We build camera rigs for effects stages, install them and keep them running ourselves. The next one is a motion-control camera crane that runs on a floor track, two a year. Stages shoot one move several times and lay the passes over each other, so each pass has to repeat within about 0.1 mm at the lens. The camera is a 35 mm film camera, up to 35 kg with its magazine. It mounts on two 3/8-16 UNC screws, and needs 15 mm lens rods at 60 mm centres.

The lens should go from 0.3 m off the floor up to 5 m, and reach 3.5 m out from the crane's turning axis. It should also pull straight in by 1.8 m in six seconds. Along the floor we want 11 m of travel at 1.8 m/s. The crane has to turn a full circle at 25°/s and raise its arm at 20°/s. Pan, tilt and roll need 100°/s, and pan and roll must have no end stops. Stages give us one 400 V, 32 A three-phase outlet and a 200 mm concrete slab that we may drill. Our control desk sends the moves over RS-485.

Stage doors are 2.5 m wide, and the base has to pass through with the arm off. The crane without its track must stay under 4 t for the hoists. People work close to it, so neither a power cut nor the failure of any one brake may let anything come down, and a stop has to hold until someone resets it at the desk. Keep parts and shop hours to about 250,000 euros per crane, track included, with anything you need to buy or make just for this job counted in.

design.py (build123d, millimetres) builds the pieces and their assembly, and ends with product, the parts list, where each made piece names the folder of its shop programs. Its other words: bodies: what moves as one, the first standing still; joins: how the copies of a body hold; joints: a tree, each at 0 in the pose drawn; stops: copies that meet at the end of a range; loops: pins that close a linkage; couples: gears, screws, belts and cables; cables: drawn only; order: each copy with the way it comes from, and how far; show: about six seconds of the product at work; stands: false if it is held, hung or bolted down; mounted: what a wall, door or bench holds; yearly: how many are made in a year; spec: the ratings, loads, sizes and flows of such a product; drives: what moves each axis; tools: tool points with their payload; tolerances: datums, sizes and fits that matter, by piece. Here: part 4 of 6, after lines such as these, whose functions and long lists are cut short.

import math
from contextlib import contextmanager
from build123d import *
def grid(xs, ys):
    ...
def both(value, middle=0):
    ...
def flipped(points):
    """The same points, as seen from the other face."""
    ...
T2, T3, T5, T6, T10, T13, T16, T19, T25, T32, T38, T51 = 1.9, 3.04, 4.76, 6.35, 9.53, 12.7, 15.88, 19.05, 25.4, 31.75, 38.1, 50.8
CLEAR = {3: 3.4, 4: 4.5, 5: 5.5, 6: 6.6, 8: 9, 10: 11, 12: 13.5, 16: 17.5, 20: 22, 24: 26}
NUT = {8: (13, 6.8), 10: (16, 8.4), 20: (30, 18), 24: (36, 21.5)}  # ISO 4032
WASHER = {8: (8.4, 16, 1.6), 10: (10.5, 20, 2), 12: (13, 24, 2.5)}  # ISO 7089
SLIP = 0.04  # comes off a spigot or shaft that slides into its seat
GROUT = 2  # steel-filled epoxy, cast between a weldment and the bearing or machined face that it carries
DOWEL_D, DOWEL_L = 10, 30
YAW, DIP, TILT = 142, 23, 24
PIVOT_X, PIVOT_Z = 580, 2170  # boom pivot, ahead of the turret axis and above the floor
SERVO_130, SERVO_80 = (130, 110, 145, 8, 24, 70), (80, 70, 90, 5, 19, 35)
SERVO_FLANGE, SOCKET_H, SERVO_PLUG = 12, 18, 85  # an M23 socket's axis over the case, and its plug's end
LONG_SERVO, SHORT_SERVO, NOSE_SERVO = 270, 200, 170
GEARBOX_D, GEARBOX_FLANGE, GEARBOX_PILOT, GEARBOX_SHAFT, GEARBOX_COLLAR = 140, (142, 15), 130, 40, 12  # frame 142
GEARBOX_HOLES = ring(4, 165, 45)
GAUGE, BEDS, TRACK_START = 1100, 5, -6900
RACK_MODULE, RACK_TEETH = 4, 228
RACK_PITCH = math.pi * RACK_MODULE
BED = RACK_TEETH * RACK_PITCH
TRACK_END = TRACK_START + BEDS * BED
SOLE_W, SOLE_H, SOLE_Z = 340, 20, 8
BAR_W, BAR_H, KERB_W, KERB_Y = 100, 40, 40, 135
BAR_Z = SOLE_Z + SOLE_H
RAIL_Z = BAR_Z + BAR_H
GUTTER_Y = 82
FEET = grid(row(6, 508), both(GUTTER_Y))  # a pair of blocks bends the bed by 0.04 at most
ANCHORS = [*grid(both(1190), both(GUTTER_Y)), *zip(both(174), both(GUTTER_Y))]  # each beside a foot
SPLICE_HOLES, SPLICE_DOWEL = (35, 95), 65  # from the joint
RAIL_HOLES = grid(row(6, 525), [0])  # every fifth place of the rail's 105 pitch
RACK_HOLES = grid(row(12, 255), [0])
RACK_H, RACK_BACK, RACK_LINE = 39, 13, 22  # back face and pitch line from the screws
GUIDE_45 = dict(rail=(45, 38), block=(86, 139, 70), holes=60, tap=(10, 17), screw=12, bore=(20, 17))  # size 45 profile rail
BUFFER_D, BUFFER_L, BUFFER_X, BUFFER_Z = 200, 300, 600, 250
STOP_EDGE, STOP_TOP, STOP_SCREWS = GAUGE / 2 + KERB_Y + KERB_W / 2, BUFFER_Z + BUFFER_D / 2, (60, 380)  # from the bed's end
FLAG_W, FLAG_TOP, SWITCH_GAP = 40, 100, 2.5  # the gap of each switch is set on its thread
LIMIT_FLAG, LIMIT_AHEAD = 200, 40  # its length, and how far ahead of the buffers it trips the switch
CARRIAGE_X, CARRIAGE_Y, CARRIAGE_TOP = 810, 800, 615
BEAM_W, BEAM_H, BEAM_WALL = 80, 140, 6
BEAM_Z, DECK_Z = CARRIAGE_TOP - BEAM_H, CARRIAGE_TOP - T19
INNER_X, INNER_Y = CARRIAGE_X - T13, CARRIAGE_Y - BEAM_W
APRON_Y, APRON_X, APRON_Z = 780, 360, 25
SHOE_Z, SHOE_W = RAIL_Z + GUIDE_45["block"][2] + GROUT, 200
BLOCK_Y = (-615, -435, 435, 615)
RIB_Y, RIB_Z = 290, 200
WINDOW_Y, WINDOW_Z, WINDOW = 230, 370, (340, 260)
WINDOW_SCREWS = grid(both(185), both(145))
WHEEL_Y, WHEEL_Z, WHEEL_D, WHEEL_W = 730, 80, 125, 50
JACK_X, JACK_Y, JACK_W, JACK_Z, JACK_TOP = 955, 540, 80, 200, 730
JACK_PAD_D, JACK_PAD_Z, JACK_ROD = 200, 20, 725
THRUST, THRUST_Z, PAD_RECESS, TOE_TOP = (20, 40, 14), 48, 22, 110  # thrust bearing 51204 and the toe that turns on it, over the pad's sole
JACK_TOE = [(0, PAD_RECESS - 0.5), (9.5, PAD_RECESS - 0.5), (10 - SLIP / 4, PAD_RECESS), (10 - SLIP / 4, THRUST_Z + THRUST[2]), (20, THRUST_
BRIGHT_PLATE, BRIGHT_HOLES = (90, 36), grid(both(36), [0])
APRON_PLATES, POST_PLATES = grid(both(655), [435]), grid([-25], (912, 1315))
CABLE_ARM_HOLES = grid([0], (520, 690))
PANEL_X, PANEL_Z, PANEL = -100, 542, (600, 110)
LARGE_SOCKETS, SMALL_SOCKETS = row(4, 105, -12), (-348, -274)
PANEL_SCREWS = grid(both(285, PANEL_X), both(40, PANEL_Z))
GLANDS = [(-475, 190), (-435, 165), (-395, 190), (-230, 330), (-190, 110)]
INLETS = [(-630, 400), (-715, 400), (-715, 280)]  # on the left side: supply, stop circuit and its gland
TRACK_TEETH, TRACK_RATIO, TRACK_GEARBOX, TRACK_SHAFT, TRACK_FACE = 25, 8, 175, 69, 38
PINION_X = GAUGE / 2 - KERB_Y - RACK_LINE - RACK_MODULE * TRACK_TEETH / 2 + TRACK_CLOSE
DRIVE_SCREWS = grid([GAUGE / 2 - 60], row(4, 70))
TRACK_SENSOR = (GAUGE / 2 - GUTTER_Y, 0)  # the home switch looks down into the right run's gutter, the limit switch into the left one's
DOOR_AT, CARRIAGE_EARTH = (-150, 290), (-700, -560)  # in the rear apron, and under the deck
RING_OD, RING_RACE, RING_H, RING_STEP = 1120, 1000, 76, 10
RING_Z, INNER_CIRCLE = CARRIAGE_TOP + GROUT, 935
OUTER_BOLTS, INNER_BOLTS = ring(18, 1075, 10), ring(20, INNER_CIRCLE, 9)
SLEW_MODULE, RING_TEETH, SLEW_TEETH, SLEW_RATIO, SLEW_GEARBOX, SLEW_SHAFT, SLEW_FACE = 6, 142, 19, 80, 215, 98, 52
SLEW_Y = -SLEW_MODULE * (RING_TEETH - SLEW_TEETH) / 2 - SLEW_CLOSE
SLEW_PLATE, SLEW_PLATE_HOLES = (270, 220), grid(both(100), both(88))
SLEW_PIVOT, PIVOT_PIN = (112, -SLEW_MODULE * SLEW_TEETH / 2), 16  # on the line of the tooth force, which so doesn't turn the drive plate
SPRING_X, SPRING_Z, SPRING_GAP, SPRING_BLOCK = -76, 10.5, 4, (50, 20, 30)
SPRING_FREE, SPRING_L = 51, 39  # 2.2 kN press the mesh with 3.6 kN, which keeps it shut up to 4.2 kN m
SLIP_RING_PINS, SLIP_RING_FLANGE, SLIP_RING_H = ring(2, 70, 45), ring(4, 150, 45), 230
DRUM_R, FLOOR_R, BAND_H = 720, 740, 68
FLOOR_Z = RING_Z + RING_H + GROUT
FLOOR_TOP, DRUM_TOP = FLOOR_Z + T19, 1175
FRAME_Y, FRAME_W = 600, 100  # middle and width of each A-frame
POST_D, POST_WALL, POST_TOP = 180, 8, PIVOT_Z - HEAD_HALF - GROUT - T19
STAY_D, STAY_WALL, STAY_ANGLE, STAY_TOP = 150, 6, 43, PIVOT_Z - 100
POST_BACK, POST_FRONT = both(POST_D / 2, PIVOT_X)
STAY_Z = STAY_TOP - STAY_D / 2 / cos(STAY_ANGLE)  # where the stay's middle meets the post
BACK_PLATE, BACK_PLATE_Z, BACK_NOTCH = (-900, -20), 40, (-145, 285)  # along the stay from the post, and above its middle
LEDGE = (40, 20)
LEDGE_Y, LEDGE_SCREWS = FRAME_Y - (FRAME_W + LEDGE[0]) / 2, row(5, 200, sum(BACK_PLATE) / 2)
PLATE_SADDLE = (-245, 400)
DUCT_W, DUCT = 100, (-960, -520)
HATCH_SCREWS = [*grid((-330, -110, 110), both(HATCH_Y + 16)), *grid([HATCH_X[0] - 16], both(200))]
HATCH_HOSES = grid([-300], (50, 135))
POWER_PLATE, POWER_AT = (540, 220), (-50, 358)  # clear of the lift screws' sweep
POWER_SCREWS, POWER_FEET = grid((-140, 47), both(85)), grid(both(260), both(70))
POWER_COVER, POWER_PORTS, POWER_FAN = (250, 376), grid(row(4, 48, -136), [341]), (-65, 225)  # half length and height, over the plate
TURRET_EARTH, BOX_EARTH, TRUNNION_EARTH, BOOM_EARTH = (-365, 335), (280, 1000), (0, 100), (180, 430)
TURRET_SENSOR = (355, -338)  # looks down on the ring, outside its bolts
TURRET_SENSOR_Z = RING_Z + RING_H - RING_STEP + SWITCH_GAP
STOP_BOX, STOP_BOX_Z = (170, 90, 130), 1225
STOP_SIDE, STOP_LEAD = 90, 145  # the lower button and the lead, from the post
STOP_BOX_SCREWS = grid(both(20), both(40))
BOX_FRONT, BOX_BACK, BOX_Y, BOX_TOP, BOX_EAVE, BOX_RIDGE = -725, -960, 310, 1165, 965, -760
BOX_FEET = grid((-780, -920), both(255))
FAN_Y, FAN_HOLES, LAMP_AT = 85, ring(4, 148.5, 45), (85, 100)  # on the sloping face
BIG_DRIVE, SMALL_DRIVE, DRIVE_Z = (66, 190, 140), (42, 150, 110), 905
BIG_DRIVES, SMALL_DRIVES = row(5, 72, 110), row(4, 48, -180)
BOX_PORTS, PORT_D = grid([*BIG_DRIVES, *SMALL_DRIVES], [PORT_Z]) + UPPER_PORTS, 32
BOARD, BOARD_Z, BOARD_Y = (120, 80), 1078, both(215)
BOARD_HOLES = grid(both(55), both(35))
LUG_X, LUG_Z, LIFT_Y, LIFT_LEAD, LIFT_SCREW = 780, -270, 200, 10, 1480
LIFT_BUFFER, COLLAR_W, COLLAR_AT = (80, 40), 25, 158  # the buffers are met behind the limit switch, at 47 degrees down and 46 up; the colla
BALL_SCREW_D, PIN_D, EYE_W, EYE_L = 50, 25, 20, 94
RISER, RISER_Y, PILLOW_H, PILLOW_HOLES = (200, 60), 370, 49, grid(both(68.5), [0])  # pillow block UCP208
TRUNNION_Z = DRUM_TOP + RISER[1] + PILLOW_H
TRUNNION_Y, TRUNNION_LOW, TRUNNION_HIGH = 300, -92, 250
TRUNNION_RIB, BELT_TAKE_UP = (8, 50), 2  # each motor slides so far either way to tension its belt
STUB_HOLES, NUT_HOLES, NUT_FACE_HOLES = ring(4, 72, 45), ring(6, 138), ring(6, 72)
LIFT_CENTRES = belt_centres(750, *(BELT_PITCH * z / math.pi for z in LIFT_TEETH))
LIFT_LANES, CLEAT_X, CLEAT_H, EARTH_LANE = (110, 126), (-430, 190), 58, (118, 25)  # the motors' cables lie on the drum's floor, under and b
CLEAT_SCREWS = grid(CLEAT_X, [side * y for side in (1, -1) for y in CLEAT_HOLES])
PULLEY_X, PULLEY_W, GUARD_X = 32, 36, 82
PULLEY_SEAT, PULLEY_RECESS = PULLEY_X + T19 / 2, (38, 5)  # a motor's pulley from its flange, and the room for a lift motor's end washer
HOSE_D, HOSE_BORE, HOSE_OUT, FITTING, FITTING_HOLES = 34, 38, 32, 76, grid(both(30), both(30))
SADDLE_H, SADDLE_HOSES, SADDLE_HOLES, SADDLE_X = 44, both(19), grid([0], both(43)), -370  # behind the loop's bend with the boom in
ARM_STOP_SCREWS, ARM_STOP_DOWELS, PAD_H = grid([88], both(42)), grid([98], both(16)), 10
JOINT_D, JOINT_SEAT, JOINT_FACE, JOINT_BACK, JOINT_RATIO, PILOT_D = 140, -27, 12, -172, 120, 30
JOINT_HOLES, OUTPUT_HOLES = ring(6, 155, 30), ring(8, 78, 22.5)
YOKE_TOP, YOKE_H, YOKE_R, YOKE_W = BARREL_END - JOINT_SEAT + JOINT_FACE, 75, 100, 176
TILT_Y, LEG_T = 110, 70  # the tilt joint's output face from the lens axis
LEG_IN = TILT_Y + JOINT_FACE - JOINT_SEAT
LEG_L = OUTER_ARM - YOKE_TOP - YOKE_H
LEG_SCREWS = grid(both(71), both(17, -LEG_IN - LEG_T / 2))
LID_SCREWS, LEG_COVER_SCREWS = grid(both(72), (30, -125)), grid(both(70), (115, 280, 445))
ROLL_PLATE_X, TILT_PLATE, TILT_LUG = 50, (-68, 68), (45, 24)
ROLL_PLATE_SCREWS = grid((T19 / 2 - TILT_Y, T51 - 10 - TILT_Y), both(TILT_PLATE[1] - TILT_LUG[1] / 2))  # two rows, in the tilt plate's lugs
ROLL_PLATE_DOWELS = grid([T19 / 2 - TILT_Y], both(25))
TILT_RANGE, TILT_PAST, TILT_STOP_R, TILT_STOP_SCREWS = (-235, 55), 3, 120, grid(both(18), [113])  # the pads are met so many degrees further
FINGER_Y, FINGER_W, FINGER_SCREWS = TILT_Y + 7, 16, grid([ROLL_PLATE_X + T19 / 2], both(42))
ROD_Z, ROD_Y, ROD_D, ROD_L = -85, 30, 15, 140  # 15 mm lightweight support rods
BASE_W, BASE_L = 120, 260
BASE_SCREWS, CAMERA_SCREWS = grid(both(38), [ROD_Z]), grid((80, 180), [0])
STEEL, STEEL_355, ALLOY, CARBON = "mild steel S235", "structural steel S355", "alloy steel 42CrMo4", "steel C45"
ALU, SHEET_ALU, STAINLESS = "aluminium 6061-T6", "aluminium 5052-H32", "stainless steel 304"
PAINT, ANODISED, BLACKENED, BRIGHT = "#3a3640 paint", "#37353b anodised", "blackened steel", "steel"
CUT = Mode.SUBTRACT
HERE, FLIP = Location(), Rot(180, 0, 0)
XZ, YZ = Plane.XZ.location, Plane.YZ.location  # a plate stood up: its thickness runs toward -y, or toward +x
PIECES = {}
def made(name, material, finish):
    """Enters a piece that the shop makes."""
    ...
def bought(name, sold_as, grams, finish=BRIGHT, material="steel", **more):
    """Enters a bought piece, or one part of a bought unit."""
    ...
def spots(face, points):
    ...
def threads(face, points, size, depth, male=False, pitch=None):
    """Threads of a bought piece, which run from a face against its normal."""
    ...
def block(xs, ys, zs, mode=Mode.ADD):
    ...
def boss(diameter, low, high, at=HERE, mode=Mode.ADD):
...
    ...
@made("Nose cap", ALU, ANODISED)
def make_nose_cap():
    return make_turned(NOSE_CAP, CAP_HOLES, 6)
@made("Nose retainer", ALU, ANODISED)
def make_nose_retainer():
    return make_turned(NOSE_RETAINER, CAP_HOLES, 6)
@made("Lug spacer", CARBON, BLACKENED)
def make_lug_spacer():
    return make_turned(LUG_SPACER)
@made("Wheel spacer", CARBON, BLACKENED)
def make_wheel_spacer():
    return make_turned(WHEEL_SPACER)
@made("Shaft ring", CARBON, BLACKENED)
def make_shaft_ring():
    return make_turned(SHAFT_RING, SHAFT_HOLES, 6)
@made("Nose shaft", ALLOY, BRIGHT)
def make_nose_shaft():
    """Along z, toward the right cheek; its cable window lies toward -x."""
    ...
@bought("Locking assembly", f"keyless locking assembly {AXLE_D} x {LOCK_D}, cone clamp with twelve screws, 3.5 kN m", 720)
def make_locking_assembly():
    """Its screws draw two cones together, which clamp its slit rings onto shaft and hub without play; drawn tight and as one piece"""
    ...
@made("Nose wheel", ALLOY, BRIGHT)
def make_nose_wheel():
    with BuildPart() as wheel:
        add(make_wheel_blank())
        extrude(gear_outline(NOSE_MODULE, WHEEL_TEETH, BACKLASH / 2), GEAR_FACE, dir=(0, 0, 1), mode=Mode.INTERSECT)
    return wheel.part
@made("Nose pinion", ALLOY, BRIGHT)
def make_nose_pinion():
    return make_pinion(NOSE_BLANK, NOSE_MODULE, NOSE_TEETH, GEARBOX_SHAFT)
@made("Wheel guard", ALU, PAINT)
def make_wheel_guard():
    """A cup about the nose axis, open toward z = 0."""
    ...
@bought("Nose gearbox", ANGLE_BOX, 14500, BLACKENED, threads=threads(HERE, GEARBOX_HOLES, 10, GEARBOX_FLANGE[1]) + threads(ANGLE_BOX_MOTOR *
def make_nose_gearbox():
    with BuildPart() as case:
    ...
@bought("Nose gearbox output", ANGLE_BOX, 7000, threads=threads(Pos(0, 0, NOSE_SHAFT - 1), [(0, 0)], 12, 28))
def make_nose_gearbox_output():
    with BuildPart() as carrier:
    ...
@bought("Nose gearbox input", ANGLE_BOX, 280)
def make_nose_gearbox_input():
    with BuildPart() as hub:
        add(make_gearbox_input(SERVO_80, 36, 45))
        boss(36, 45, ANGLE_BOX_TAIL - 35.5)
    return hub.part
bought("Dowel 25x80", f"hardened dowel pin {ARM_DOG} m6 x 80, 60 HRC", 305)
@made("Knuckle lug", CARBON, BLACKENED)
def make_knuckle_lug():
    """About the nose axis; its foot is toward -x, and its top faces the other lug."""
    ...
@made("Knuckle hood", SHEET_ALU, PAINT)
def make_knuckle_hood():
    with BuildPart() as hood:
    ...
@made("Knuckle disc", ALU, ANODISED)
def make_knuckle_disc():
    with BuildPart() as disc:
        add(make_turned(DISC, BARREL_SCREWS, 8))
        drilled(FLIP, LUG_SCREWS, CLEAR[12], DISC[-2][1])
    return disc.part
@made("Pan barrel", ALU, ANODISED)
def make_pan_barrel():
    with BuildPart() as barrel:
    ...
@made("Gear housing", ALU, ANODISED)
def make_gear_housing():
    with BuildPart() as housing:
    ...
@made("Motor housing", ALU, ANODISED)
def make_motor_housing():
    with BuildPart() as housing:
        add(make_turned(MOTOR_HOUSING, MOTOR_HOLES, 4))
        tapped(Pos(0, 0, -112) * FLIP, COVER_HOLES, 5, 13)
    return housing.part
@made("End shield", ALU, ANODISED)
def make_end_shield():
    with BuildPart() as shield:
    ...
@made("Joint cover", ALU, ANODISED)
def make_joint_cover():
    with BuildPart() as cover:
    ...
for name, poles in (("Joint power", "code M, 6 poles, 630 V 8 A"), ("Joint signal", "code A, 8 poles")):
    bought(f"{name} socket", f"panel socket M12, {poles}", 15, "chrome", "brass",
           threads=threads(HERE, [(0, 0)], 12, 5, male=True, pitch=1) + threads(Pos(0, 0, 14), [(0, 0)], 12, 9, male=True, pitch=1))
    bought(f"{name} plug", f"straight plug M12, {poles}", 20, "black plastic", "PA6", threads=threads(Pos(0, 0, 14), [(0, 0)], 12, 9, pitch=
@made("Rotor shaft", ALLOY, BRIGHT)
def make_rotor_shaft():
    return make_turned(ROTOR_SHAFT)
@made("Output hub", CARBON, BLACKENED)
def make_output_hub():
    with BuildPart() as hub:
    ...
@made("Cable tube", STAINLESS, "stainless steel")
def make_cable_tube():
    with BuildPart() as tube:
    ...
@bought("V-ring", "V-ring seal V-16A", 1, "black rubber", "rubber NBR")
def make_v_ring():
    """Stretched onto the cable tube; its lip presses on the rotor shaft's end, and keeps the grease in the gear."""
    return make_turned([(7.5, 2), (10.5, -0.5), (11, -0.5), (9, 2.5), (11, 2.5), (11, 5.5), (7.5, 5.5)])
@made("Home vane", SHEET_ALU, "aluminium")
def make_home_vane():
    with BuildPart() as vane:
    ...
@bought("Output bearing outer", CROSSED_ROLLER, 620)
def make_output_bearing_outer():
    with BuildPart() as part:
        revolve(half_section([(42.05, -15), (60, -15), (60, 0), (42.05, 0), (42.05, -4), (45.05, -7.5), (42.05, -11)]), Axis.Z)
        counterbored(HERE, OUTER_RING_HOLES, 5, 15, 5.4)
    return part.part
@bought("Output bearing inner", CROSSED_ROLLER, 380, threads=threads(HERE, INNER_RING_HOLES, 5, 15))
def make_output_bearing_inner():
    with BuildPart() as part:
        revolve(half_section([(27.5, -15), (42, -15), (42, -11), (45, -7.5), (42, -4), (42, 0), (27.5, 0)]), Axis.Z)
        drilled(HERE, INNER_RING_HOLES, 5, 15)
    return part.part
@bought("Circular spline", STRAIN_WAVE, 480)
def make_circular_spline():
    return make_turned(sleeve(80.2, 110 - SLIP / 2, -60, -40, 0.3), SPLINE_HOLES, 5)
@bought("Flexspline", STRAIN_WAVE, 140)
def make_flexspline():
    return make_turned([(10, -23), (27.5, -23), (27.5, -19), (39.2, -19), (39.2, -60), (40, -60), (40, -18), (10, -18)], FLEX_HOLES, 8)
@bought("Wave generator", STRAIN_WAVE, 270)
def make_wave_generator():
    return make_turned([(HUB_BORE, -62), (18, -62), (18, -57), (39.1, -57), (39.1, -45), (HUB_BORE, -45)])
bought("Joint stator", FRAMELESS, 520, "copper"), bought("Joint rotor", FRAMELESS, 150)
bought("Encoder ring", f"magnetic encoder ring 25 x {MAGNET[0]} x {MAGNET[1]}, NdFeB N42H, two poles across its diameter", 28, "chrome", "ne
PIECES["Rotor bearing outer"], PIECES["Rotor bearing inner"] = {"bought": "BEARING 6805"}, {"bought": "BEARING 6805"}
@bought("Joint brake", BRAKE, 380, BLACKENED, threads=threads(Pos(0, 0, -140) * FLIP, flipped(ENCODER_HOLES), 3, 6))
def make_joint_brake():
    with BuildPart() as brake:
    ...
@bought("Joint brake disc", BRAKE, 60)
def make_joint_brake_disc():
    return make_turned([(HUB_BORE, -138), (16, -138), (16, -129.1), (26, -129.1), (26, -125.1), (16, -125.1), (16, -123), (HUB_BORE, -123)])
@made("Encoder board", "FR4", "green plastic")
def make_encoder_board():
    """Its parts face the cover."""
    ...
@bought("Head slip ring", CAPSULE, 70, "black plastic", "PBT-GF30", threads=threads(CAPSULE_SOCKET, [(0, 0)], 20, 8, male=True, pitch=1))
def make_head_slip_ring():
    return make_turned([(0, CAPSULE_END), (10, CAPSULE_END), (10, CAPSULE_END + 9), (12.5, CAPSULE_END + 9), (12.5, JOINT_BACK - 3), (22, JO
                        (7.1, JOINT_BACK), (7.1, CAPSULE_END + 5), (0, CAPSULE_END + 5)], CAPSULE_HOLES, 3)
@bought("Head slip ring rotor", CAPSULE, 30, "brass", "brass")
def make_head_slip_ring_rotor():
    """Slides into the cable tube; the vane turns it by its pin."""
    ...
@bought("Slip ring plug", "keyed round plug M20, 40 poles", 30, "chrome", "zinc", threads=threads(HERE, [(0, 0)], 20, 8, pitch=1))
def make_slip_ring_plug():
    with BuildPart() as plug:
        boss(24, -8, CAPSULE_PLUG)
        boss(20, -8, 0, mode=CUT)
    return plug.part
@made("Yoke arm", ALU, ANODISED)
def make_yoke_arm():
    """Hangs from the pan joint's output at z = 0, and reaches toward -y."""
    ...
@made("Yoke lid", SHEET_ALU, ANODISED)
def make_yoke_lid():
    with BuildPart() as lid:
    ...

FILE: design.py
LEG_POCKET, LEG_PORT = (100, LEG_L - 25), (0, 150)


@made("Yoke leg", ALU, ANODISED)
def make_yoke_leg():
    """About the tilt axis, with y up to the arm and z outward."""
    top = Pos(0, LEG_L, -LEG_IN) * Rot(-90, 0, 0)
    with BuildPart() as leg:
        with BuildSketch():
            Circle(YOKE_W / 2)
            span(both(YOKE_W / 2), (0, LEG_L))
            Circle(JOINT_D / 2, mode=CUT)
        extrude(amount=LEG_T)
        with BuildSketch(Plane.XY.offset(LEG_T)):
            window((0, sum(LEG_POCKET) / 2), (116, LEG_POCKET[1] - LEG_POCKET[0]), 20, Mode.ADD)
        extrude(amount=10 - LEG_T, mode=CUT)
        lead_in(JOINT_D, FLIP)
        tapped(FLIP, JOINT_HOLES, 6, 15)
        drilled(Pos(0, 0, 10), TILT_STOP_SCREWS, CLEAR[8], 10)
        tapped(Pos(0, 0, LEG_T), LEG_COVER_SCREWS, 4, 10)
        tapped(top, LEG_SCREWS, 10, 28)
        drilled(top, [(0, -LEG_IN - 32)], 25, 25)
    return leg.part


@made("Leg cover", SHEET_ALU, ANODISED)
def make_leg_cover():
    with BuildPart() as cover:
        with BuildSketch():
            window((0, sum(LEG_POCKET) / 2), (YOKE_W - 12, LEG_POCKET[1] - LEG_POCKET[0] + 24), 10, Mode.ADD)
            circles(LEG_COVER_SCREWS, CLEAR[4])
            circles([LEG_PORT], PORT_D)
        extrude(amount=T3)
    return cover.part


TILT_STOP_ANGLE = (360 - TILT_RANGE[1] + TILT_RANGE[0]) / 2 - TILT_PAST
TILT_PADS = [Pos(0, 0, -20.5) * stop_face(angle, FINGER_W / 2 + PAD_H, TILT_STOP_R) for angle in both(TILT_STOP_ANGLE)]


@made("Tilt stop", ALU, ANODISED)
def make_tilt_stop():
    """About the tilt axis, under the leg's inner face, with x up the leg"""
    with BuildPart() as stop:
        with BuildSketch():
            Polygon(*stop_outline(TILT_STOP_ANGLE, FINGER_W / 2 + PAD_H, both(13, TILT_STOP_R), [(130, 43)]), align=None)
            circles([(y, x) for x, y in TILT_STOP_SCREWS], 8)
        extrude(amount=-T32)
        for face in TILT_PADS:
            tapped(face, [(0, 0)], TILT_PAD[1], TILT_PAD[2] + 2)
    return stop.part


@made("Tilt finger", STEEL_355, BLACKENED)
def make_tilt_finger():
    """About the tilt axis, on the roll plate's edge; it passes round the joint's bearing"""
    half = [(ROLL_PLATE_X, 52), (ROLL_PLATE_X + T19, 52), (TILT_STOP_R - 20, FINGER_W / 2), (TILT_STOP_R + 13, FINGER_W / 2)]
    with BuildPart() as finger:
        with BuildSketch():
            Polygon(*flipped(half), *reversed(half), align=None)
            Circle(63, mode=CUT)
            circles(FINGER_SCREWS, CLEAR[6])
        extrude(amount=T10)
    return finger.part


@made("Tilt plate", ALU, ANODISED)
def make_tilt_plate():
    """From the tilt joint's output face; its two lugs give the roll plate a wide seat."""
    edge = Pos(ROLL_PLATE_X, 0, TILT_Y) * Rot(0, 90, 0) * Rot(0, 0, 180)
    with BuildPart() as plate:
        with BuildSketch():
            Circle(TILT_PLATE[1])
            span((0, ROLL_PLATE_X), TILT_PLATE)
            span((ROLL_PLATE_X, 99), both(99), CUT)
            Circle(PILOT_D / 2, mode=CUT)
            circles(OUTPUT_HOLES, CLEAR[6])
        extrude(amount=T19)
        for y in TILT_PLATE:
            block((ROLL_PLATE_X - TILT_LUG[0], ROLL_PLATE_X), (y, y - math.copysign(TILT_LUG[1], y)), (0, T51))
        lead_in(PILOT_D, FLIP, edge=0.5)
        tapped(edge, ROLL_PLATE_SCREWS, 8, 22)
        drilled(edge, ROLL_PLATE_DOWELS, 6, 12)
    return plate.part


@made("Roll plate", ALU, ANODISED)
def make_roll_plate():
    with BuildPart() as plate:
        with BuildSketch() as outline:
            Circle(YOKE_W / 2)
            span((-FINGER_Y, 0), TILT_PLATE)
            fillet([v for v in outline.vertices() if 1 - FINGER_Y < v.X < 0], 20)
            Circle(JOINT_D / 2, mode=CUT)
            circles([*JOINT_HOLES, *ROLL_PLATE_DOWELS], 6)
        extrude(amount=T19)
        lead_in(JOINT_D, Pos(0, 0, T19))
        counterbored(Pos(0, 0, T19), ROLL_PLATE_SCREWS, 8, T19, 9)
        tapped(Pos(-FINGER_Y, 0, T19 / 2) * Rot(0, -90, 0), [(0, z) for _, z in FINGER_SCREWS], 6, 13)
    return plate.part


@made("Camera bracket", ALU, ANODISED)
def make_camera_bracket():
    with BuildPart() as bracket:
        with BuildSketch():
            Circle(BASE_W / 2)
            span(both(BASE_W / 2), (ROD_Z - T25 / 2, 0))
            Circle(PILOT_D / 2, mode=CUT)
            circles(OUTPUT_HOLES, CLEAR[6])
            circles(BASE_SCREWS, CLEAR[10])
        extrude(amount=T16)
        lead_in(PILOT_D, FLIP, edge=0.5)
    return bracket.part


ROD_GRIP, ROD_SCREW = 45, 20


@made("Camera plate", ALU, ANODISED)
def make_camera_plate():
    """From the bracket along x, with slots for the camera's two 3/8-16 UNC screws."""
    with BuildPart() as plate:
        with BuildSketch():
            span((0, BASE_L), both(BASE_W / 2))
            with Locations(*CAMERA_SCREWS):
                SlotCenterToCenter(40, 10.5, mode=CUT)
        extrude(amount=T25)
        tapped(Pos(0, 0, T25 / 2) * Rot(0, -90, 0), [(0, y) for y, _ in BASE_SCREWS], 10, 26)
        drilled(Pos(BASE_L, 0, T25 / 2) * YZ, grid(both(ROD_Y), [0]), ROD_D, ROD_GRIP)
        drilled(HERE * FLIP, grid([BASE_L - ROD_SCREW], both(ROD_Y)), 5, T25 / 2)
    return plate.part


@made("Lens rod", STAINLESS, "stainless steel")
def make_lens_rod():
    with BuildPart() as rod:
        boss(ROD_D - SLIP, 0, ROD_L)
    return rod.part


CAMERA_FOOT, CAMERA_BODY = ROD_Z + T25 / 2, (45, BASE_L - 20)
UNC, CAMERA_SCREW_L = dict(size=9.525, pitch=1.588), 30  # the screws stand 4.6 above the plate, as ISO 1222 has it


@bought("Camera", "35 mm pin-registered film camera with lens, 24 V, with run, sync and shutter-pulse lines", 9500, "#4a484e paint", "aluminium",
        threads=threads(Pos(0, 0, CAMERA_FOOT) * FLIP, CAMERA_SCREWS, depth=12, **UNC))
def make_camera():
    """Along its lens axis, from the bracket."""
    back, front = CAMERA_BODY
    with BuildPart() as camera:
        with BuildSketch(Plane.YZ.offset(back)):
            Polygon(*mirrored([(55, CAMERA_FOOT), (55, 38), (32, 62)]), align=None)
        extrude(amount=front - back)
        for diameter, start, end in ((96, 0, 14), (80, 14, 120), (88, 28, 40), (88, 60, 72), (88, 92, 104), (64, 120, 170), (78, 170, 205)):
            boss(diameter, front + start, front + end, YZ)
        boss(68, front + 190, front + 205, YZ, CUT)
        drilled(Pos(0, 0, CAMERA_FOOT) * FLIP, CAMERA_SCREWS, UNC["size"], 12)
    return camera.part


@bought("Camera screw", "camera screw 3/8-16 UNC", 30, threads=threads(HERE, [(0, 0)], depth=CAMERA_SCREW_L, male=True, **UNC))
def make_camera_screw():
    with BuildPart() as screw:
        boss(UNC["size"], -CAMERA_SCREW_L, 0)
        boss(22, 0, 7)
        block(both(1), both(11), (4, 7), CUT)
    return screw.part


@bought("Lens motor", "lens motor 24 V 20 W with its own encoder and servo drive on RS-485, rod clamp, module 0.8", 260, "aluminium", "aluminium")
def make_lens_motor():
    """About its rod, which runs along z; its gear stands toward +x."""
    with BuildPart() as motor:
        with BuildSketch():
            Circle(13)
            window((42, 0), (76, 24), 8, Mode.ADD)
            Circle(ROD_D / 2 - SLIP / 2, mode=CUT)
        extrude(amount=22)
        boss(38, 5, 17, Pos(72, 0))
    return motor.part


# ============================================================ where each copy stands, and the order of assembly

PLACES, BODIES, JOINS, JOINTS, COUPLES, LOOPS, STOPS, CABLES = {}, {}, [], [], [], [], [], []
BENCHES = [[]]  # the steps of the whole crane, and of each group that is being built aside
X, Y, Z = Vector(1, 0, 0), Vector(0, 1, 0), Vector(0, 0, 1)


def point(frame, *at):
    return [round(v, 4) for v in (frame * Pos(*at)).position]


def along(frame, way):
    return [round(v, 6) for v in (frame * Pos(way)).position - frame.position]


def enter(name, body, *places):
    """Adds copies of a piece to a body, and gives their names."""
    copies = PLACES.setdefault(name, [])
    names = [f"{name}-{len(copies) + k + 1}" for k in range(len(places))]
    copies += places
    BODIES.setdefault(body, []).extend(names)
    return names


def step(names, way, travel):
    BENCHES[-1].append({"put": names, "from": list(way), "travel": travel})
    return names


def put(name, body, place, way=Z, travel=300, weld=(), **joins):
    """One copy, which comes in from a direction of its own frame and is welded, pressed, glued or clamped to others."""
    (copy,) = step(enter(name, body, place), along(place, way), travel)
    for kind, others in {"weld": weld, **joins}.items():
        JOINS.extend([copy, other, kind] for other in others)
    return copy


def unit(place, parts, way=Z, travel=300):
    """The parts of one bought unit, (name, body) or (name, body, offset), which go in together."""
    return step([enter(name, body, place * (offset[0] if offset else HERE))[0] for name, body, *offset in parts], along(place, way), travel)


def screws(size, length, body, face, points=((0, 0),), kind="Screw", travel=5):
    """Screws whose heads bear on a face."""
    name = f"{kind} M{size}x{length}"
    standard = {"Screw": "ISO4762", "Button screw": "ISO7380", "Set screw": "ISO4026"}[kind]
    PIECES[name] = {"bought": f"{standard} M{size}x{length}", "finish": BLACKENED}
    return step(enter(name, body, *spots(face, points)), along(face, Z), length + travel)


def nuts(size, body, face, points=((0, 0),)):
    PIECES[f"Nut M{size}"] = {"bought": f"ISO4032 M{size}", "finish": "zinc steel"}
    return step(enter(f"Nut M{size}", body, *spots(face, points)), along(face, Z), 60)


def detour(frame, *moves):
    """Gives the last step a way with corners, from its place outward."""
    BENCHES[-1].append({"put": BENCHES[-1].pop()["put"], "path": [along(frame, move) for move in moves]})


def washers(size, body, face, points):
    """Lays washers over wide holes, and gives the face on top of them."""
    PIECES[f"Washer M{size}"] = {"bought": f"ISO7089 M{size}", "finish": "zinc steel"}
    step(enter(f"Washer M{size}", body, *spots(face, points)), along(face, Z), 20)
    return face * Pos(0, 0, WASHER[size][2])


def dowels(body, face, points, tight_in, size=DOWEL_D, length=DOWEL_L):
    """Dowels that are driven in until their ends lie in a face."""
    name = f"Dowel {size}x{length}"
    PIECES[name] = {"bought": f"ISO2338 {size}x{length}", "finish": BRIGHT}
    pins = step(enter(name, body, *spots(face * Pos(0, 0, -length), points)), along(face, Z), length + 15)
    JOINS.extend([pin, tight_in, "press"] for pin in pins)


def poured(name, body, place, *between):
    """Grout, cast between two pieces that have been set true on shims."""
    (copy,) = enter(name, body, place)
    BENCHES[-1].append({"put": [copy], "in_place": "poured"})
    JOINS.extend([copy, other, "glue"] for other in between)


def switch(name, body, tip, seat):
    """A proximity switch that looks along -z, locked by a nut so far behind its tip."""
    put(name, body, tip, travel=100)
    put("Switch nut", body, tip * Pos(0, 0, seat), travel=60)


def plug_servo(body, motor, servo, length, turn=0):
    """A servo's swivelling sockets with their plugs; gives the places where the power and the encoder cable leave."""
    seats = [motor * seat * Rot(0, 0, turn) for seat in servo_sockets(servo, length)]
    for name, seat in zip(("Power", "Encoder"), seats):
        put(f"{name} socket", body, seat, travel=40)
        put(f"{name} plug", body, seat, X, 30)
    return [(body, seat * SOCKET_AXIS * Pos(0, 0, SERVO_PLUG)) for seat in seats]


def earth_stud(body, face, length=16):
    """A ring terminal on bare metal, under a toothed washer and a screw of its own."""
    put("Earth lug", body, face, travel=20)
    put("Toothed washer", body, face * Pos(0, 0, 1), travel=20)
    screws(6, length, body, face * Pos(0, 0, 1.7))
    return body, face


@contextmanager
def aside(name, frame, *moves):
    """What is put inside is built on a bench, and then goes in as one; the moves lead from its place outward."""
    BENCHES.append([])
    yield
    steps = BENCHES.pop()
    way = {"path": [along(frame, move) for move in moves]} if moves[1:] else {"from": along(frame, moves[0].normalized()), "travel": moves[0].length}
    BENCHES[-1] += [{"group": name, "steps": steps}, {"put": [f"@{name}"], **way}]


def joint(name, on, moves, frame, axis=Z, limits=None, kind="hinge"):
    JOINTS.append({"name": name, "type": kind, "on": on, "moves": moves, "at": point(frame, 0, 0, 0), "axis": along(frame, axis), **({"range": list(limits)} if limits else {})})


def couple(follows, drive, between, **how):
    COUPLES.append({"follows": follows, "drive": drive, "between": between, **how})


def geared_servo(name, body, face, servo, gearbox, reach, ratio, phase):
    """A servo on a planetary gearbox whose output face bears on a plate 19 thick, with a keyed pinion; gives the pinion, the motor's parts and its plugs."""
    tail, shaft, rotor = face * Pos(0, 0, -gearbox), f"{name.lower()} pinion", f"{name.lower()} rotor"
    _, carrier, sun = unit(face, [(f"{name} gearbox", body), (f"{name} gearbox output", shaft, Rot(0, 0, phase)), (f"{name} gearbox input", rotor, Pos(0, 0, -gearbox))], -Z, 150)
    screws(10, 45, body, face * Pos(0, 0, T19), GEARBOX_HOLES)
    for side in (1, -1):
        nuts(10, body, face * Pos(0, 0, -GEARBOX_FLANGE[1]) * FLIP, [(x, y) for x, y in GEARBOX_HOLES if x * side > 0])
        detour(face, -Z * 20, X * side * 200)
    motor = unit(tail, [(servo, body), (f"{servo} rotor", rotor)], -Z, 100)
    JOINS.append([motor[1], sun, "press"])  # keyed, and gripped by a clamp collar inside the gearbox
    screws(8, 25, body, tail * Pos(0, 0, -SERVO_FLANGE) * FLIP, servo_holes(SERVO_130))
    plugs = plug_servo(body, tail, *SERVOS[servo][2:], 180)
    pinion = put(f"{name} pinion", shaft, face * Rot(0, 0, phase), travel=120)
    put("End washer", shaft, face * Pos(0, 0, reach), travel=30)
    screws(12, 30, shaft, face * Pos(0, 0, reach + 6))
    joint(shaft, body, shaft, face)
    joint(rotor, body, rotor, tail)
    couple(rotor, shaft, [sun, carrier], ratio=ratio, unit=True)
    return pinion, motor, plugs


# ---- Track: the beds are welded, levelled, spliced and anchored to the floor; the rack lies on the right-hand run
TRACK_RANGE = (TRACK_START + BUFFER_L + APRON_Y, TRACK_END - BUFFER_L - APRON_Y)
racks, blocks, anchored = [], [], []
for side in (1, -1):
    for k in range(BEDS):
        bed = Pos(side * GAUGE / 2, TRACK_START + (k + 0.5) * BED) * Rot(0, 0, 90 * side)
        with aside(f"{'right' if side > 0 else 'left'} bed {k + 1}", bed, Z * 300):
            sole = put("Bed sole", "track", bed * Pos(0, 0, SOLE_Z))
            put("Rail bar", "track", bed * Pos(0, 0, BAR_Z), weld=[sole])
            put("Kerb", "track", bed * Pos(0, -KERB_Y, BAR_Z), weld=[sole])
            put("Rack bar" if side > 0 else "Kerb", "track", bed * Pos(0, KERB_Y, BAR_Z), weld=[sole])
            if (side, k) == (1, BEDS - 1):
                put("Home flag", "track", bed * Pos(0, GUTTER_Y, BAR_Z), weld=[sole])
            if side < 0 and k in (0, BEDS - 1):
                trip = BED / 2 - BUFFER_L - APRON_Y - LIMIT_AHEAD
                put("Limit flag", "track", bed * Pos(0, GUTTER_Y) * Rot(0, 0, 180 if k else 0) * Pos(trip, T16 / 2) * XZ, Y, 100, [sole])
            step(enter("Levelling foot", "track", *spots(bed, FEET)), -Z, 80)
            nuts(24, "track", bed * Pos(0, 0, BAR_Z), FEET)
        for y in both(GUTTER_Y) if k else ():
            splice = bed * Pos(-side * BED / 2, y, BAR_Z)
            strap = put("Splice plate", "track", splice, travel=100)
            dowels("track", splice * Pos(0, 0, T13), grid(both(SPLICE_DOWEL), [0]), strap)
            screws(12, 30, "track", splice * Pos(0, 0, T13), [(x, 0) for back in SPLICE_HOLES for x in both(back)])
        anchored += [sole, *step(enter("Floor anchor", "track", *spots(bed, ANCHORS)), Z, 100)]
for x in both(GAUGE / 2):
    for k in range(BEDS + 1):
        name, holes, shift = ("Track rail", RAIL_HOLES, 0) if 0 < k < BEDS else ("End rail", END_RAIL_HOLES, BED / 4)
        seat = Pos(x, TRACK_START + k * BED, RAIL_Z) * Rot(0, 0, -90 if k == BEDS else 90) * Pos(shift)
        ys = sorted((y for y in BLOCK_Y if abs(y - seat.position.Y) < BED / 2), key=abs)
        riders = enter("Track block", "carriage", *[Pos(x, y, RAIL_Z) * Rot(0, 0, 90) for y in ys])
        blocks += zip(riders, grid([x], ys))
        step(enter(name, "track", seat) + riders, Z, 200)
        screws(12, 40, "track", seat * Pos(0, 0, GUIDE_45["rail"][1] - GUIDE_45["bore"][1]), holes)
        if riders:  # the inner block is run off the rail's last screw
            BENCHES[-1][-1]["aside"] = {riders[0]: [0, -math.copysign(140, ys[0]), 0]}
for k in range(BEDS):
    seat = Pos(GAUGE / 2 - KERB_Y, TRACK_START + (k + 0.5) * BED, RAIL_Z) * Rot(0, 0, 90)
    racks.append(put("Rack", "track", seat, travel=100))
    screws(8, 45, "track", seat * Pos(0, 0, RACK_H - 9), RACK_HOLES)
buffers = []
for name, end in (("near stop", Pos(0, TRACK_START)), ("far stop", Pos(0, TRACK_END) * Rot(0, 0, 180))):
    with aside(name, end, -Y * 500):
        plate = put("Track end plate", "track", end * XZ)
        for side in (1, -1):
            put("Stop cheek", "track", end * Pos(side * (STOP_EDGE + T25 / 2) - T25 / 2) * YZ, Z * side, 100, [plate])
    for side in (1, -1):
        screws(16, 50, "track", end * Pos(side * (STOP_EDGE + T25), 0, BAR_Z + BAR_H / 2) * Rot(0, 90 * side, 0), grid([0], STOP_SCREWS))
    screws(16, 45, "track", end * XZ * Pos(0, 0, T19), end_plate_holes())
    buffers.append(step(enter("Track buffer", "track", *[at * FLIP for at in spots(end * XZ, grid(both(BUFFER_X), [BUFFER_Z]))]), along(end, Y), 100)[0])

# ---- Carriage: welded upside down on its deck, fitted out, and lowered onto the blocks
FRONT, LEFT = Pos(0, -CARRIAGE_Y) * XZ, Pos(-CARRIAGE_X) * YZ * Rot(0, 180, 0)
TRACK_DRIVE = Pos(PINION_X, 0, SHOE_Z) * Rot(0, 0, 180) * FLIP
THROUGH_WINDOWS = (Z * 190, X * 170, Y * WINDOW_Y, X * 400)
with aside("carriage", HERE, Z * 700):
    deck = put("Carriage deck", "carriage", Pos(0, 0, DECK_Z))
    girders = [put("Carriage girder", "carriage", Pos(x - T16 / 2) * YZ, -Y, 500, [deck]) for x in both(GAUGE / 2)]
    for y in both(RIB_Y):
        put("Carriage rib", "carriage", Pos(0, y + T13 / 2) * XZ, -Y, 500, [deck, *girders])
    shoes = [put("Carriage shoe", "carriage", Rot(0, 0, turn) * Pos(GAUGE / 2, 0, SHOE_Z), -Z, 100, [girder]) for girder, turn in zip(girders, (180, 0))]
    beams = [put(name, "carriage", Pos(0, side * (CARRIAGE_Y - BEAM_W / 2), BEAM_Z + BEAM_H / 2), Y * side, 200, [deck]) for name, side in (("Front beam", -1), ("Rear beam", 1))]
    aprons = [put(name, "carriage", Rot(0, 0, turn) * Pos(0, T13 - APRON_Y) * XZ, Z, 200, [beam, *girders]) for name, turn, beam in zip(("Front apron", "Rear apron"), (0, 180), beams)]
    for side in (-1, 1):
        wall = put("Carriage side", "carriage", Pos(side * (CARRIAGE_X - T13 / 2) - T13 / 2) * YZ, Z * side, 200, [deck, *beams, *aprons])
        for y in both(JACK_Y):
            jack = Pos(side * JACK_X, y)
            arm = put("Jack arm", "carriage", Pos(0, y) * Rot(0, 0, 90 - 90 * side) * Pos(0, T19 / 2) * XZ, X, 200, [wall])
            post = put("Jack post", "carriage", jack * Pos(0, 0, JACK_Z), X * side, 200, [arm])
            put("Jack nut", "carriage", jack * Pos(0, 0, JACK_Z - T19), -Z, 100, [post])
            put("Jack cap", "carriage", jack * Pos(0, 0, JACK_TOP), Z, 100, [post])
    for hole in spots(Pos(0, -INNER_Y) * XZ * FLIP, grid([*LARGE_SOCKETS, *SMALL_SOCKETS], [-PANEL_Z])):
        put("Small grommet", "carriage", hole, travel=12, press=beams[:1])
    # Jacks and transport wheels work only off the track; they are drawn locked, and each wheel as one piece with its bearing
    PIECES["Jack screw"] = {"bought": f"ROD M24x{JACK_ROD}", "finish": "zinc steel"}
    for x, y in grid(both(JACK_X), both(JACK_Y)):
        foot = Pos(x, y, JACK_PAD_Z)
        top = foot * Pos(0, 0, TOE_TOP - 26 + JACK_ROD)
        put("Jack screw", "carriage", top, travel=JACK_ROD)
        nuts(24, "carriage", Pos(x, y, JACK_Z - T19) * FLIP)
        with aside(f"jack foot {x} {y}", foot, -Z * 100):  # the pad stands still, and the toe turns on its bearing
            put("Jack toe", "carriage", foot)
            put("Thrust bearing", "carriage", foot * Pos(0, 0, THRUST_Z), -Z, 50)
            put("Jack pad", "carriage", foot, -Z, 50)
            put("Pin washer", "carriage", foot * Pos(0, 0, JACK_TOE[0][1]) * FLIP, travel=30)
            screws(8, 20, "carriage", foot * Pos(0, 0, JACK_TOE[0][1] - 5) * FLIP)
        for k in (2, 1):  # two nuts, jammed together, take the spanner
            nuts(24, "carriage", top * Pos(0, 0, -k * NUT[24][1]))
    for turn in (0, 180):
        wall = Rot(0, 0, turn) * Pos(CARRIAGE_X) * YZ
        for hub in spots(wall, grid(both(WHEEL_Y), [WHEEL_Z])):
            put("Transport wheel", "carriage", hub, travel=100)
            screws(20, 90, "carriage", hub * Pos(0, 0, WHEEL_W + 5))
            nuts(20, "carriage", hub * Pos(0, 0, -T13) * FLIP)
    carriage_earth = earth_stud("carriage", Pos(*CARRIAGE_EARTH, DECK_Z) * Rot(0, 0, -90) * FLIP)
    with aside("track drive", HERE, -Z * 500):
        put("Track drive plate", "carriage", Pos(0, 0, SHOE_Z - T19))
        mesh = 180 - math.degrees(TRACK_START % RACK_PITCH / (RACK_MODULE * TRACK_TEETH / 2))
        track_pinion, track_motor, track_plugs = geared_servo("Track", "carriage", TRACK_DRIVE, "Long servo", TRACK_GEARBOX, TRACK_SHAFT, TRACK_RATIO, mesh)
    # These screws are reached through the side windows and the girder, so the mesh is set with the carriage on its rails
    seat = washers(12, "carriage", Pos(0, 0, SHOE_Z + T25), DRIVE_SCREWS)
    detour(HERE, *THROUGH_WINDOWS)
    screws(12, 45, "carriage", seat, DRIVE_SCREWS)
    detour(HERE, *THROUGH_WINDOWS)
    for name, turn in (("Home switch", 0), ("Limit switch", 180)):
        switch(name, "carriage", Rot(0, 0, turn) * Pos(*TRACK_SENSOR, FLAG_TOP + SWITCH_GAP), SHOE_Z + T25 - FLAG_TOP - SWITCH_GAP)
        detour(Rot(0, 0, turn), *THROUGH_WINDOWS)
for rider, (x, y) in blocks:
    poured("Block grout", "carriage", Pos(x, y, SHOE_Z - GROUT), rider, shoes[x > 0])
for x in both(GAUGE / 2):
    screws(10, 40, "carriage", Pos(x, 0, SHOE_Z + T25), girder_screws(), travel=CARRIAGE_TOP)
for turn in (0, 180):
    wall = Rot(0, 0, turn) * Pos(CARRIAGE_X) * YZ
    for x in both(WINDOW_Y):
        put("Window cover", "carriage", wall * Pos(x, WINDOW_Z))
    screws(6, 12, "carriage", wall * Pos(0, 0, T3), window_screws(), "Button screw")
door = Rot(0, 0, 180) * Pos(0, -APRON_Y) * XZ * Pos(*DOOR_AT)
put("Window cover", "carriage", door)
screws(6, 12, "carriage", door * Pos(0, 0, T3), WINDOW_SCREWS, "Button screw")
cable_arm = Pos(-JACK_X, -JACK_Y - JACK_W / 2) * XZ
put("Cable arm", "carriage", cable_arm)
screws(6, 14, "carriage", cable_arm * Pos(0, 0, T6), CABLE_ARM_HOLES)
put("Connector panel", "carriage", FRONT)
screws(6, 16, "carriage", FRONT * Pos(0, 0, T6), PANEL_SCREWS, "Button screw")
for name, xs in zip(CONNECTORS, [*zip(LARGE_SOCKETS), SMALL_SOCKETS]):
    for kind in ("socket", "plug"):
        step(enter(f"{name} {kind}", "carriage", *spots(FRONT * Pos(0, 0, T6), grid(xs, [PANEL_Z]))), -Y, 100)
INLET, STOP_INLET, STOP_GLAND = (LEFT * Pos(-y, z) for y, z in INLETS)
for name, place in (("Supply inlet", INLET), ("Small socket", STOP_INLET), ("Small plug", STOP_INLET), ("Cable gland", STOP_GLAND)):
    put(name, "carriage", place, travel=50)
step(enter("Cable gland", "carriage", *spots(Pos(0, -APRON_Y) * XZ, GLANDS)), -Y, 60)


def bright_plates(body, face, points):
    for place in spots(face, points):
        put("Bright plate", body, place, travel=20)
        screws(4, 10, body, place * Pos(0, 0, T3), BRIGHT_HOLES, "Button screw")


bright_plates("carriage", Pos(0, -APRON_Y) * XZ, APRON_PLATES)
joint("track", "track", "carriage", Pos(0, 0, RAIL_Z), Y, TRACK_RANGE, "slide")
STOPS += [{"joint": "track", "at": at, "between": [apron, buffer]} for at, apron, buffer in zip(TRACK_RANGE, aprons, buffers)]
couple("track pinion", "track", [track_pinion, racks[int(-TRACK_START / BED)]], ratio=360 / (RACK_PITCH * TRACK_TEETH))

# ---- Slewing ring and turret
TURRET = Rot(0, 0, YAW)
STAY = TURRET * Pos(POST_BACK, 0, STAY_Z) * Rot(0, -STAY_ANGLE, 0)
SLEW_DRIVE = TURRET * Pos(0, SLEW_Y, FLOOR_TOP + T19) * FLIP
SPRING_SEAT = TURRET * Pos(SPRING_X, SLEW_Y - SLEW_PLATE[1] / 2 - SPRING_GAP - SPRING_BLOCK[1], FLOOR_TOP)
ring_gear, outer_ring = unit(Pos(0, 0, RING_Z), [("Slewing ring inner", "carriage"), ("Slewing ring outer", "turret", TURRET)])
poured("Lower ring grout", "carriage", Pos(0, 0, CARRIAGE_TOP), deck, ring_gear)
screws(16, 70, "carriage", Pos(0, 0, RING_Z + RING_H - RING_STEP - 17), INNER_BOLTS)
dowels("carriage", Pos(0, 0, CARRIAGE_TOP + 14), SLIP_RING_PINS, deck)
with aside("turret", TURRET, Z * 700):
    floor = put("Turret floor", "turret", TURRET * Pos(0, 0, FLOOR_Z))
    put("Spring block", "turret", SPRING_SEAT * Pos(0, SPRING_BLOCK[1] / 2), weld=[floor])
    shells = []
    for name, turn in (("Front shell", -90), ("Rear shell", 90)):
        shells.append(put(name, "turret", TURRET * Rot(0, 0, turn) * Pos(0, 0, FLOOR_TOP), weld=[floor, *shells]))
        put("Ring band", "turret", TURRET * Rot(0, 0, turn) * Pos(0, 0, FLOOR_Z - BAND_H), -Z, 100, [floor])
    deck = put("Turret deck", "turret", TURRET * Pos(0, 0, DRUM_TOP - T13), weld=shells)
    stays, caps = [], {}
    for side in (1, -1):
        put("Riser", "turret", TURRET * Pos(PIVOT_X, side * RISER_Y, DRUM_TOP), weld=[deck])
        post = put("Post", "turret", TURRET * Pos(PIVOT_X, side * FRAME_Y, FLOOR_TOP), Y * side, 200, [floor, deck])
        caps[side] = put("Post cap", "turret", TURRET * Pos(PIVOT_X, side * FRAME_Y, POST_TOP), weld=[post])
        put("Gusset", "turret", TURRET * Pos(0, side * FRAME_Y + T13 / 2) * XZ, -Z * side, 200, [post, deck])
        stays.append(put("Stay", "turret", STAY * Pos(0, side * FRAME_Y), Y * side, 200, [post, deck]))
        put("Ledge", "turret", STAY * Pos(0, side * LEDGE_Y, BACK_PLATE_Z - LEDGE[1]), weld=stays[-1:])
    put("Loom duct", "turret", STAY * Pos(DUCT[0], -FRAME_Y, (STAY_D + DUCT_W) / 2), weld=stays[1:])
poured("Upper ring grout", "turret", TURRET * Pos(0, 0, FLOOR_Z - GROUT), floor, outer_ring)
for bolt in OUTER_BOLTS:  # through the hatch
    screws(16, 50, "turret", TURRET * Pos(0, 0, FLOOR_TOP), [bolt])
    detour(TURRET, Z * 100, -Vector(bolt), Z * 600)
for y in both(FRAME_Y):
    bright_plates("turret", TURRET * Pos(PIVOT_X, y + FRAME_W / 2) * Rot(-90, 0, 0), flipped(POST_PLATES))
joint("rotate", "carriage", "turret", Pos(0, 0, FLOOR_Z), Z, (-360, 360))

dowels("turret", TURRET * Pos(0, SLEW_Y, FLOOR_TOP + T19 + 2), [SLEW_PIVOT], floor, PIVOT_PIN, 40)
with aside("slew drive", TURRET, Z * 150, Y * 40, Z * 600):
    put("Slew drive plate", "turret", TURRET * Pos(0, SLEW_Y, FLOOR_TOP))
    mesh = 90 - (YAW - 90) % (360 / RING_TEETH) * -RING_TEETH / SLEW_TEETH
    slew_pinion, slew_motor, slew_plugs = geared_servo("Slew", "turret", SLEW_DRIVE, "Short servo", SLEW_GEARBOX, SLEW_SHAFT, SLEW_RATIO, mesh)
step(enter("Plate bush", "turret", *spots(TURRET * Pos(0, 0, FLOOR_TOP), slew_plate_screws())), Z, 40)
screws(12, 40, "turret", TURRET * Pos(0, 0, FLOOR_TOP + BUSH_TOP), slew_plate_screws(), travel=500)

round_the_drive = (Z * 100, -X * 120, Y * 350, Z * 600)
put("Slew spring", "turret", SPRING_SEAT * Pos(0, 0, SPRING_Z) * XZ)
detour(TURRET, *round_the_drive)
screws(10, 80, "turret", washers(10, "turret", SPRING_SEAT * Pos(0, -SPRING_L, SPRING_Z) * XZ, [(0, 0)]))
detour(TURRET, -Y * 85, *round_the_drive)
couple("slew pinion", "rotate", [slew_pinion, ring_gear], ratio=RING_TEETH / SLEW_TEETH)
put("Home switch", "turret", TURRET * Pos(*TURRET_SENSOR, TURRET_SENSOR_Z), travel=600)
put("Switch nut", "turret", TURRET * Pos(*TURRET_SENSOR, FLOOR_TOP), travel=600)
unit(Pos(0, 0, FLOOR_TOP), [("Main slip ring", "turret", TURRET), ("Main slip ring rotor", "carriage")], travel=700)
screws(8, 25, "turret", TURRET * Pos(0, 0, FLOOR_TOP + 8), SLIP_RING_FLANGE, travel=500)
step(enter("Cable cleat", "turret", *[TURRET * Pos(x, 0, FLOOR_TOP) * Rot(0, 0, turn) for x in CLEAT_X for turn in (0, 180)]), Z, 100)
detour(TURRET, Z * 100, X * 60, Z * 500)
screws(6, 70, "turret", TURRET * Pos(0, 0, FLOOR_TOP + CLEAT_H), CLEAT_SCREWS)
detour(TURRET, Z * 100, X * 60, Z * 500)

# ---- Supply in the drum, drives and boards in the amplifier box
POWER = TURRET * Pos(*POWER_AT, FLOOR_TOP + T10)
SUPPLY_FAN = POWER * Pos(POWER_FAN[0], POWER_PLATE[1] / 2 - T5, POWER_FAN[1]) * Rot(-90, 0, 0)
with aside("supply", TURRET, Z * 30, -Y * 20, Z * 700):
    base = put("Power plate", "turret", POWER * Pos(0, 0, -T10))
    walls = [put(name, "turret", POWER * Pos(0, y) * XZ, Y, 100, [base]) for name, y in (("Port wall", T5 - POWER_PLATE[1] / 2), ("Fan wall", POWER_PLATE[1] / 2))]
    for hole in spots(POWER * Pos(0, -POWER_PLATE[1] / 2) * XZ, POWER_PORTS):
        put("Large grommet", "turret", hole, travel=12, press=walls[:1])
    for name, (*_, size, middle) in POWER_UNITS.items():
        put(name, "turret", POWER * Pos(*middle), travel=400)
        screws(5, 12, "turret", POWER * Pos(0, 0, 3), tab_holes(size[1], middle))
    put("Fan", "turret", SUPPLY_FAN, -Y, 250)
    screws(4, 16, "turret", SUPPLY_FAN * Pos(0, 0, T5), FAN_HOLES, "Button screw")
screws(8, 25, "turret", POWER, POWER_SCREWS, travel=500)
put("Power cover", "turret", POWER, travel=500)
screws(5, 10, "turret", POWER * Pos(0, 0, T2), POWER_FEET)
turret_earth = earth_stud("turret", TURRET * Pos(*TURRET_EARTH, FLOOR_TOP) * Rot(0, 0, -90))
IN_BOX = TURRET * Pos(BOX_FRONT - T5) * Rot(0, 0, 180) * YZ  # the panel's inner face; its x is the turret's -y
with aside("amplifier box", TURRET, Z * 600):
    panel = put("Box panel", "turret", TURRET * Pos(BOX_FRONT - T5) * YZ)
    base = put("Box floor", "turret", TURRET * Pos(0, 0, FLOOR_TOP), -Z, 100, [panel])
    for y in (BOX_Y, T13 - BOX_Y):
        put("Box side", "turret", TURRET * Pos(0, y) * XZ, -X)
    screws(5, 16, "turret", TURRET * BOX_SCREWS[0][0], BOX_SCREWS[0][1], "Button screw")
    for hole in spots(IN_BOX, [(-y, z) for y, z in BOX_PORTS]):
        put("Large grommet", "turret", hole, travel=12, press=[panel])
    for name, ys in (("Large drive", BIG_DRIVES), ("Small drive", SMALL_DRIVES)):
        step(enter(name, "turret", *spots(IN_BOX, [(-y, DRIVE_Z) for y in ys])), along(IN_BOX, Z), 300)
    put("Safety controller", "turret", IN_BOX * Pos(BOARD_Y[1], BOARD_Z) * Rot(0, 0, 90))
    screws(5, 8, "turret", IN_BOX * Pos(0, 0, 3), [(-y, z) for y, z in drive_holes()])
    box_earth = earth_stud("turret", IN_BOX * Pos(*BOX_EARTH) * Rot(0, 0, 180), 8)
    controller = IN_BOX * Pos(BOARD_Y[0], BOARD_Z)
    step(enter("Board spacer", "turret", *spots(controller, BOARD_HOLES)), along(IN_BOX, Z), 20)
    put("Controller board", "turret", controller * Pos(0, 0, SPACER), travel=100)
    screws(3, 6, "turret", controller * Pos(0, 0, SPACER + 1.6), BOARD_HOLES)
screws(8, 20, "turret", TURRET * Pos(0, 0, BOX_FLOOR), BOX_FEET)
with aside("box lid", TURRET, (Z - X) * 30, Z * 500):
    put("Box lid", "turret", TURRET)
    put("Fan", "turret", TURRET * ON_FAN * Pos(0, 0, -T3), -Z, 60)
    put("Fan plate", "turret", TURRET * ON_FAN, travel=60)
    screws(4, 20, "turret", TURRET * ON_FAN * Pos(0, 0, T5), FAN_HOLES, "Button screw")
    put("Warning lamp", "turret", TURRET * ON_FAN * Pos(*LAMP_AT, T5), travel=60)
for face, holes in BOX_SCREWS[1:]:
    screws(5, 16, "turret", TURRET * face, holes, "Button screw")
STOP = TURRET * Pos(POST_FRONT, FRAME_Y, STOP_BOX_Z) * YZ
put("Stop box", "turret", STOP)
screws(6, 14, "turret", STOP * Pos(0, 0, 6), STOP_BOX_SCREWS)
for face in (Pos(0, 0, STOP_BOX[0]), Pos(0, -STOP_BOX[2] / 2, STOP_SIDE) * XZ):
    put("Stop button", "turret", STOP * face, travel=60)

# ---- Lift drive: two screws pass through turning nuts in one trunnion plate
CRADLE = TURRET * Pos(PIVOT_X, 0, PIVOT_Z) * Rot(0, DIP, 0)
STRUT = Vector(LUG_X, 0, LUG_Z).rotate(Axis.Y, DIP) + Vector(0, 0, PIVOT_Z - TRUNNION_Z)  # trunnion to lug
TRUNNION = TURRET * Pos(PIVOT_X, 0, TRUNNION_Z) * Rot(0, -math.degrees(math.atan2(STRUT.Z, STRUT.X)), 0)
NUT_PLATE = TRUNNION * YZ


def belt_drive(name, body, big_end, big, rotor, centres, screw, sunk=0):
    """The belt is laid round the motor's pulley, which stands along +y from the big one, and goes on with it.
    That pulley slides onto its key, and an end screw clamps it against the spacer, so that no force passes the motor's bearings."""
    seat = big_end * Pos(0, centres)
    put("Pulley spacer", rotor, seat * Pos(0, 0, -PULLEY_SEAT), travel=80)
    with aside(f"{rotor} belt", big_end, Z * 60):
        belt = put(f"{name} belt", body, big_end * Rot(0, 0, 90))
        small = put(f"{name} motor pulley", rotor, seat)
        detour(big_end, -Y * 40, Z * 60)
    put("Pin washer", rotor, seat * Pos(0, 0, PULLEY_W - sunk), travel=30)
    screws(8, screw, rotor, seat * Pos(0, 0, PULLEY_W - sunk + 5))
    couple(rotor, big[0], [small, big[1]], belt=belt)


lift_motors, lift_plugs, lift_screws = [], [], {}
with aside("lift drive", TURRET, Z * 120, STRUT.normalized() * 1500):
    plate = put("Trunnion plate", "trunnion", NUT_PLATE * Pos(0, 0, -T19 / 2))
    for y in (TRUNNION_LOW + TRUNNION_RIB[0] / 2, TRUNNION_HIGH - TRUNNION_RIB[0] / 2):
        put("Trunnion rib", "trunnion", NUT_PLATE * Pos(0, y, -T19 / 2), -Z, 100, [plate])
    for side in (1, -1):
        put("Trunnion ear", "trunnion", TRUNNION * Pos(0, side * (TRUNNION_Y + T19 / 2) + T19 / 2) * XZ, -Z * side, 100, [plate])
    for side, hand in ((1, "left"), (-1, "right")):
        ear = TRUNNION * Pos(0, side * (TRUNNION_Y + T19)) * Rot(-90 * side, 0, 0)
        put("Trunnion stub", "trunnion", ear, travel=60)
        screws(10, 30, "trunnion", ear * Pos(0, 0, 12), STUB_HOLES)
        pillow = TURRET * Pos(PIVOT_X, side * RISER_Y, TRUNNION_Z) * XZ
        unit(pillow, [("Pillow block", "turret"), ("Pillow block ring", "trunnion")], -Z * side, 80)
        seat, nut_body, rotor = NUT_PLATE * Pos(side * LIFT_Y, 0, T19 / 2), f"{hand} lift nut", f"{hand} lift rotor"
        _, nut, screw = unit(seat, [("Lift nut housing", "trunnion"), ("Lift nut", nut_body), ("Lift screw", "lift screws", Pos(0, 0, STRUT.length - EYE_L - T19 / 2))], Z, 1100)
        screws(8, 30, "trunnion", seat * Pos(0, 0, 12), NUT_HOLES)
        lift_screws[side * LIFT_Y] = screw
        flange = seat * Pos(0, LIFT_CENTRES, -T19)
        lift_motors.append(unit(flange, [("Long servo", "trunnion"), ("Long servo rotor", rotor)], -Z, 100))
        screws(8, 40, "trunnion", flange * Pos(0, 0, -SERVO_FLANGE) * FLIP, servo_holes(SERVO_130))
        nuts(8, "trunnion", washers(8, "trunnion", flange * Pos(0, 0, T19), servo_holes(SERVO_130)), servo_holes(SERVO_130))
        lift_plugs.append(plug_servo("trunnion", flange, SERVO_130, LONG_SERVO))
        big = put("Lift nut pulley", nut_body, seat * Pos(0, 0, NUT_FACE), travel=700)
        screws(8, 30, nut_body, seat * Pos(0, 0, NUT_FACE + PULLEY_W - 20), NUT_FACE_HOLES)
        belt_drive("Lift", "trunnion", seat * Pos(0, 0, NUT_FACE), (nut_body, big), rotor, LIFT_CENTRES, 25, PULLEY_RECESS[1])
        joint(nut_body, "trunnion", nut_body, seat)
        joint(rotor, "trunnion", rotor, flange)
        couple(nut_body, "lift stroke", [nut, screw], ratio=-360 / LIFT_LEAD, unit=True)
    put("Lift guard", "trunnion", NUT_PLATE, travel=700)
    for face in guard_faces():
        screws(6, 12, "trunnion", NUT_PLATE * face * Pos(0, 0, T2), grid(both(80), [0]), "Button screw")
    for y, screw in lift_screws.items():  # at each end of the stroke a buffer meets the nut
        tip = NUT_PLATE * Pos(y, 0, STRUT.length - EYE_L)
        put("Lift buffer", "lift screws", tip * Pos(0, 0, -COLLAR_AT - LIFT_BUFFER[1]), travel=260, press=[screw])
        put("Stop collar", "lift screws", tip * Pos(0, 0, -COLLAR_AT), travel=220, clamp=[screw])
        put("Lift buffer", "lift screws", tip * Pos(0, 0, -LIFT_SCREW), -Z, 50, press=[screw])
        put("Axle washer", "lift screws", tip * Pos(0, 0, -LIFT_SCREW) * FLIP, travel=30)
        screws(16, 40, "lift screws", tip * Pos(0, 0, -LIFT_SCREW - 10) * FLIP)
    step(enter("Rod end", "lift screws", *[TRUNNION * Pos(STRUT.length, y) * XZ for y in both(LIFT_Y)]), along(TRUNNION, X), 60)
    trunnion_earth = earth_stud("trunnion", NUT_PLATE * Pos(*TRUNNION_EARTH, -T19 / 2) * FLIP)
for y in both(RISER_Y):
    screws(16, 40, "turret", TURRET * Pos(PIVOT_X, y, TRUNNION_Z - PILLOW_H + 18), PILLOW_HOLES)
put("Hatch", "turret", TURRET * Pos(0, 0, DRUM_TOP), travel=700)
screws(6, 16, "turret", TURRET * Pos(0, 0, DRUM_TOP + T5), HATCH_SCREWS, "Button screw")
for fitting in spots(TURRET * Pos(0, 0, DRUM_TOP + T5), HATCH_HOSES):
    put("Hose fitting", "turret", fitting, travel=40)
    screws(5, 10, "turret", fitting * Pos(0, 0, 5), FITTING_HOLES)
BACK = STAY * Pos(0, 0, BACK_PLATE_Z + T6)
put("Back plate", "turret", BACK * Pos(0, 0, -T6))
screws(8, 20, "turret", BACK, grid(LEDGE_SCREWS, both(LEDGE_Y)))
put("Hose saddle", "turret", BACK * Pos(*PLATE_SADDLE), travel=60)
screws(6, 50, "turret", BACK * Pos(*PLATE_SADDLE, SADDLE_H), SADDLE_HOLES)

# ---- Arm: the boom is welded, fitted with its rails and screw, and lowered onto the cradle
BOOM = CRADLE
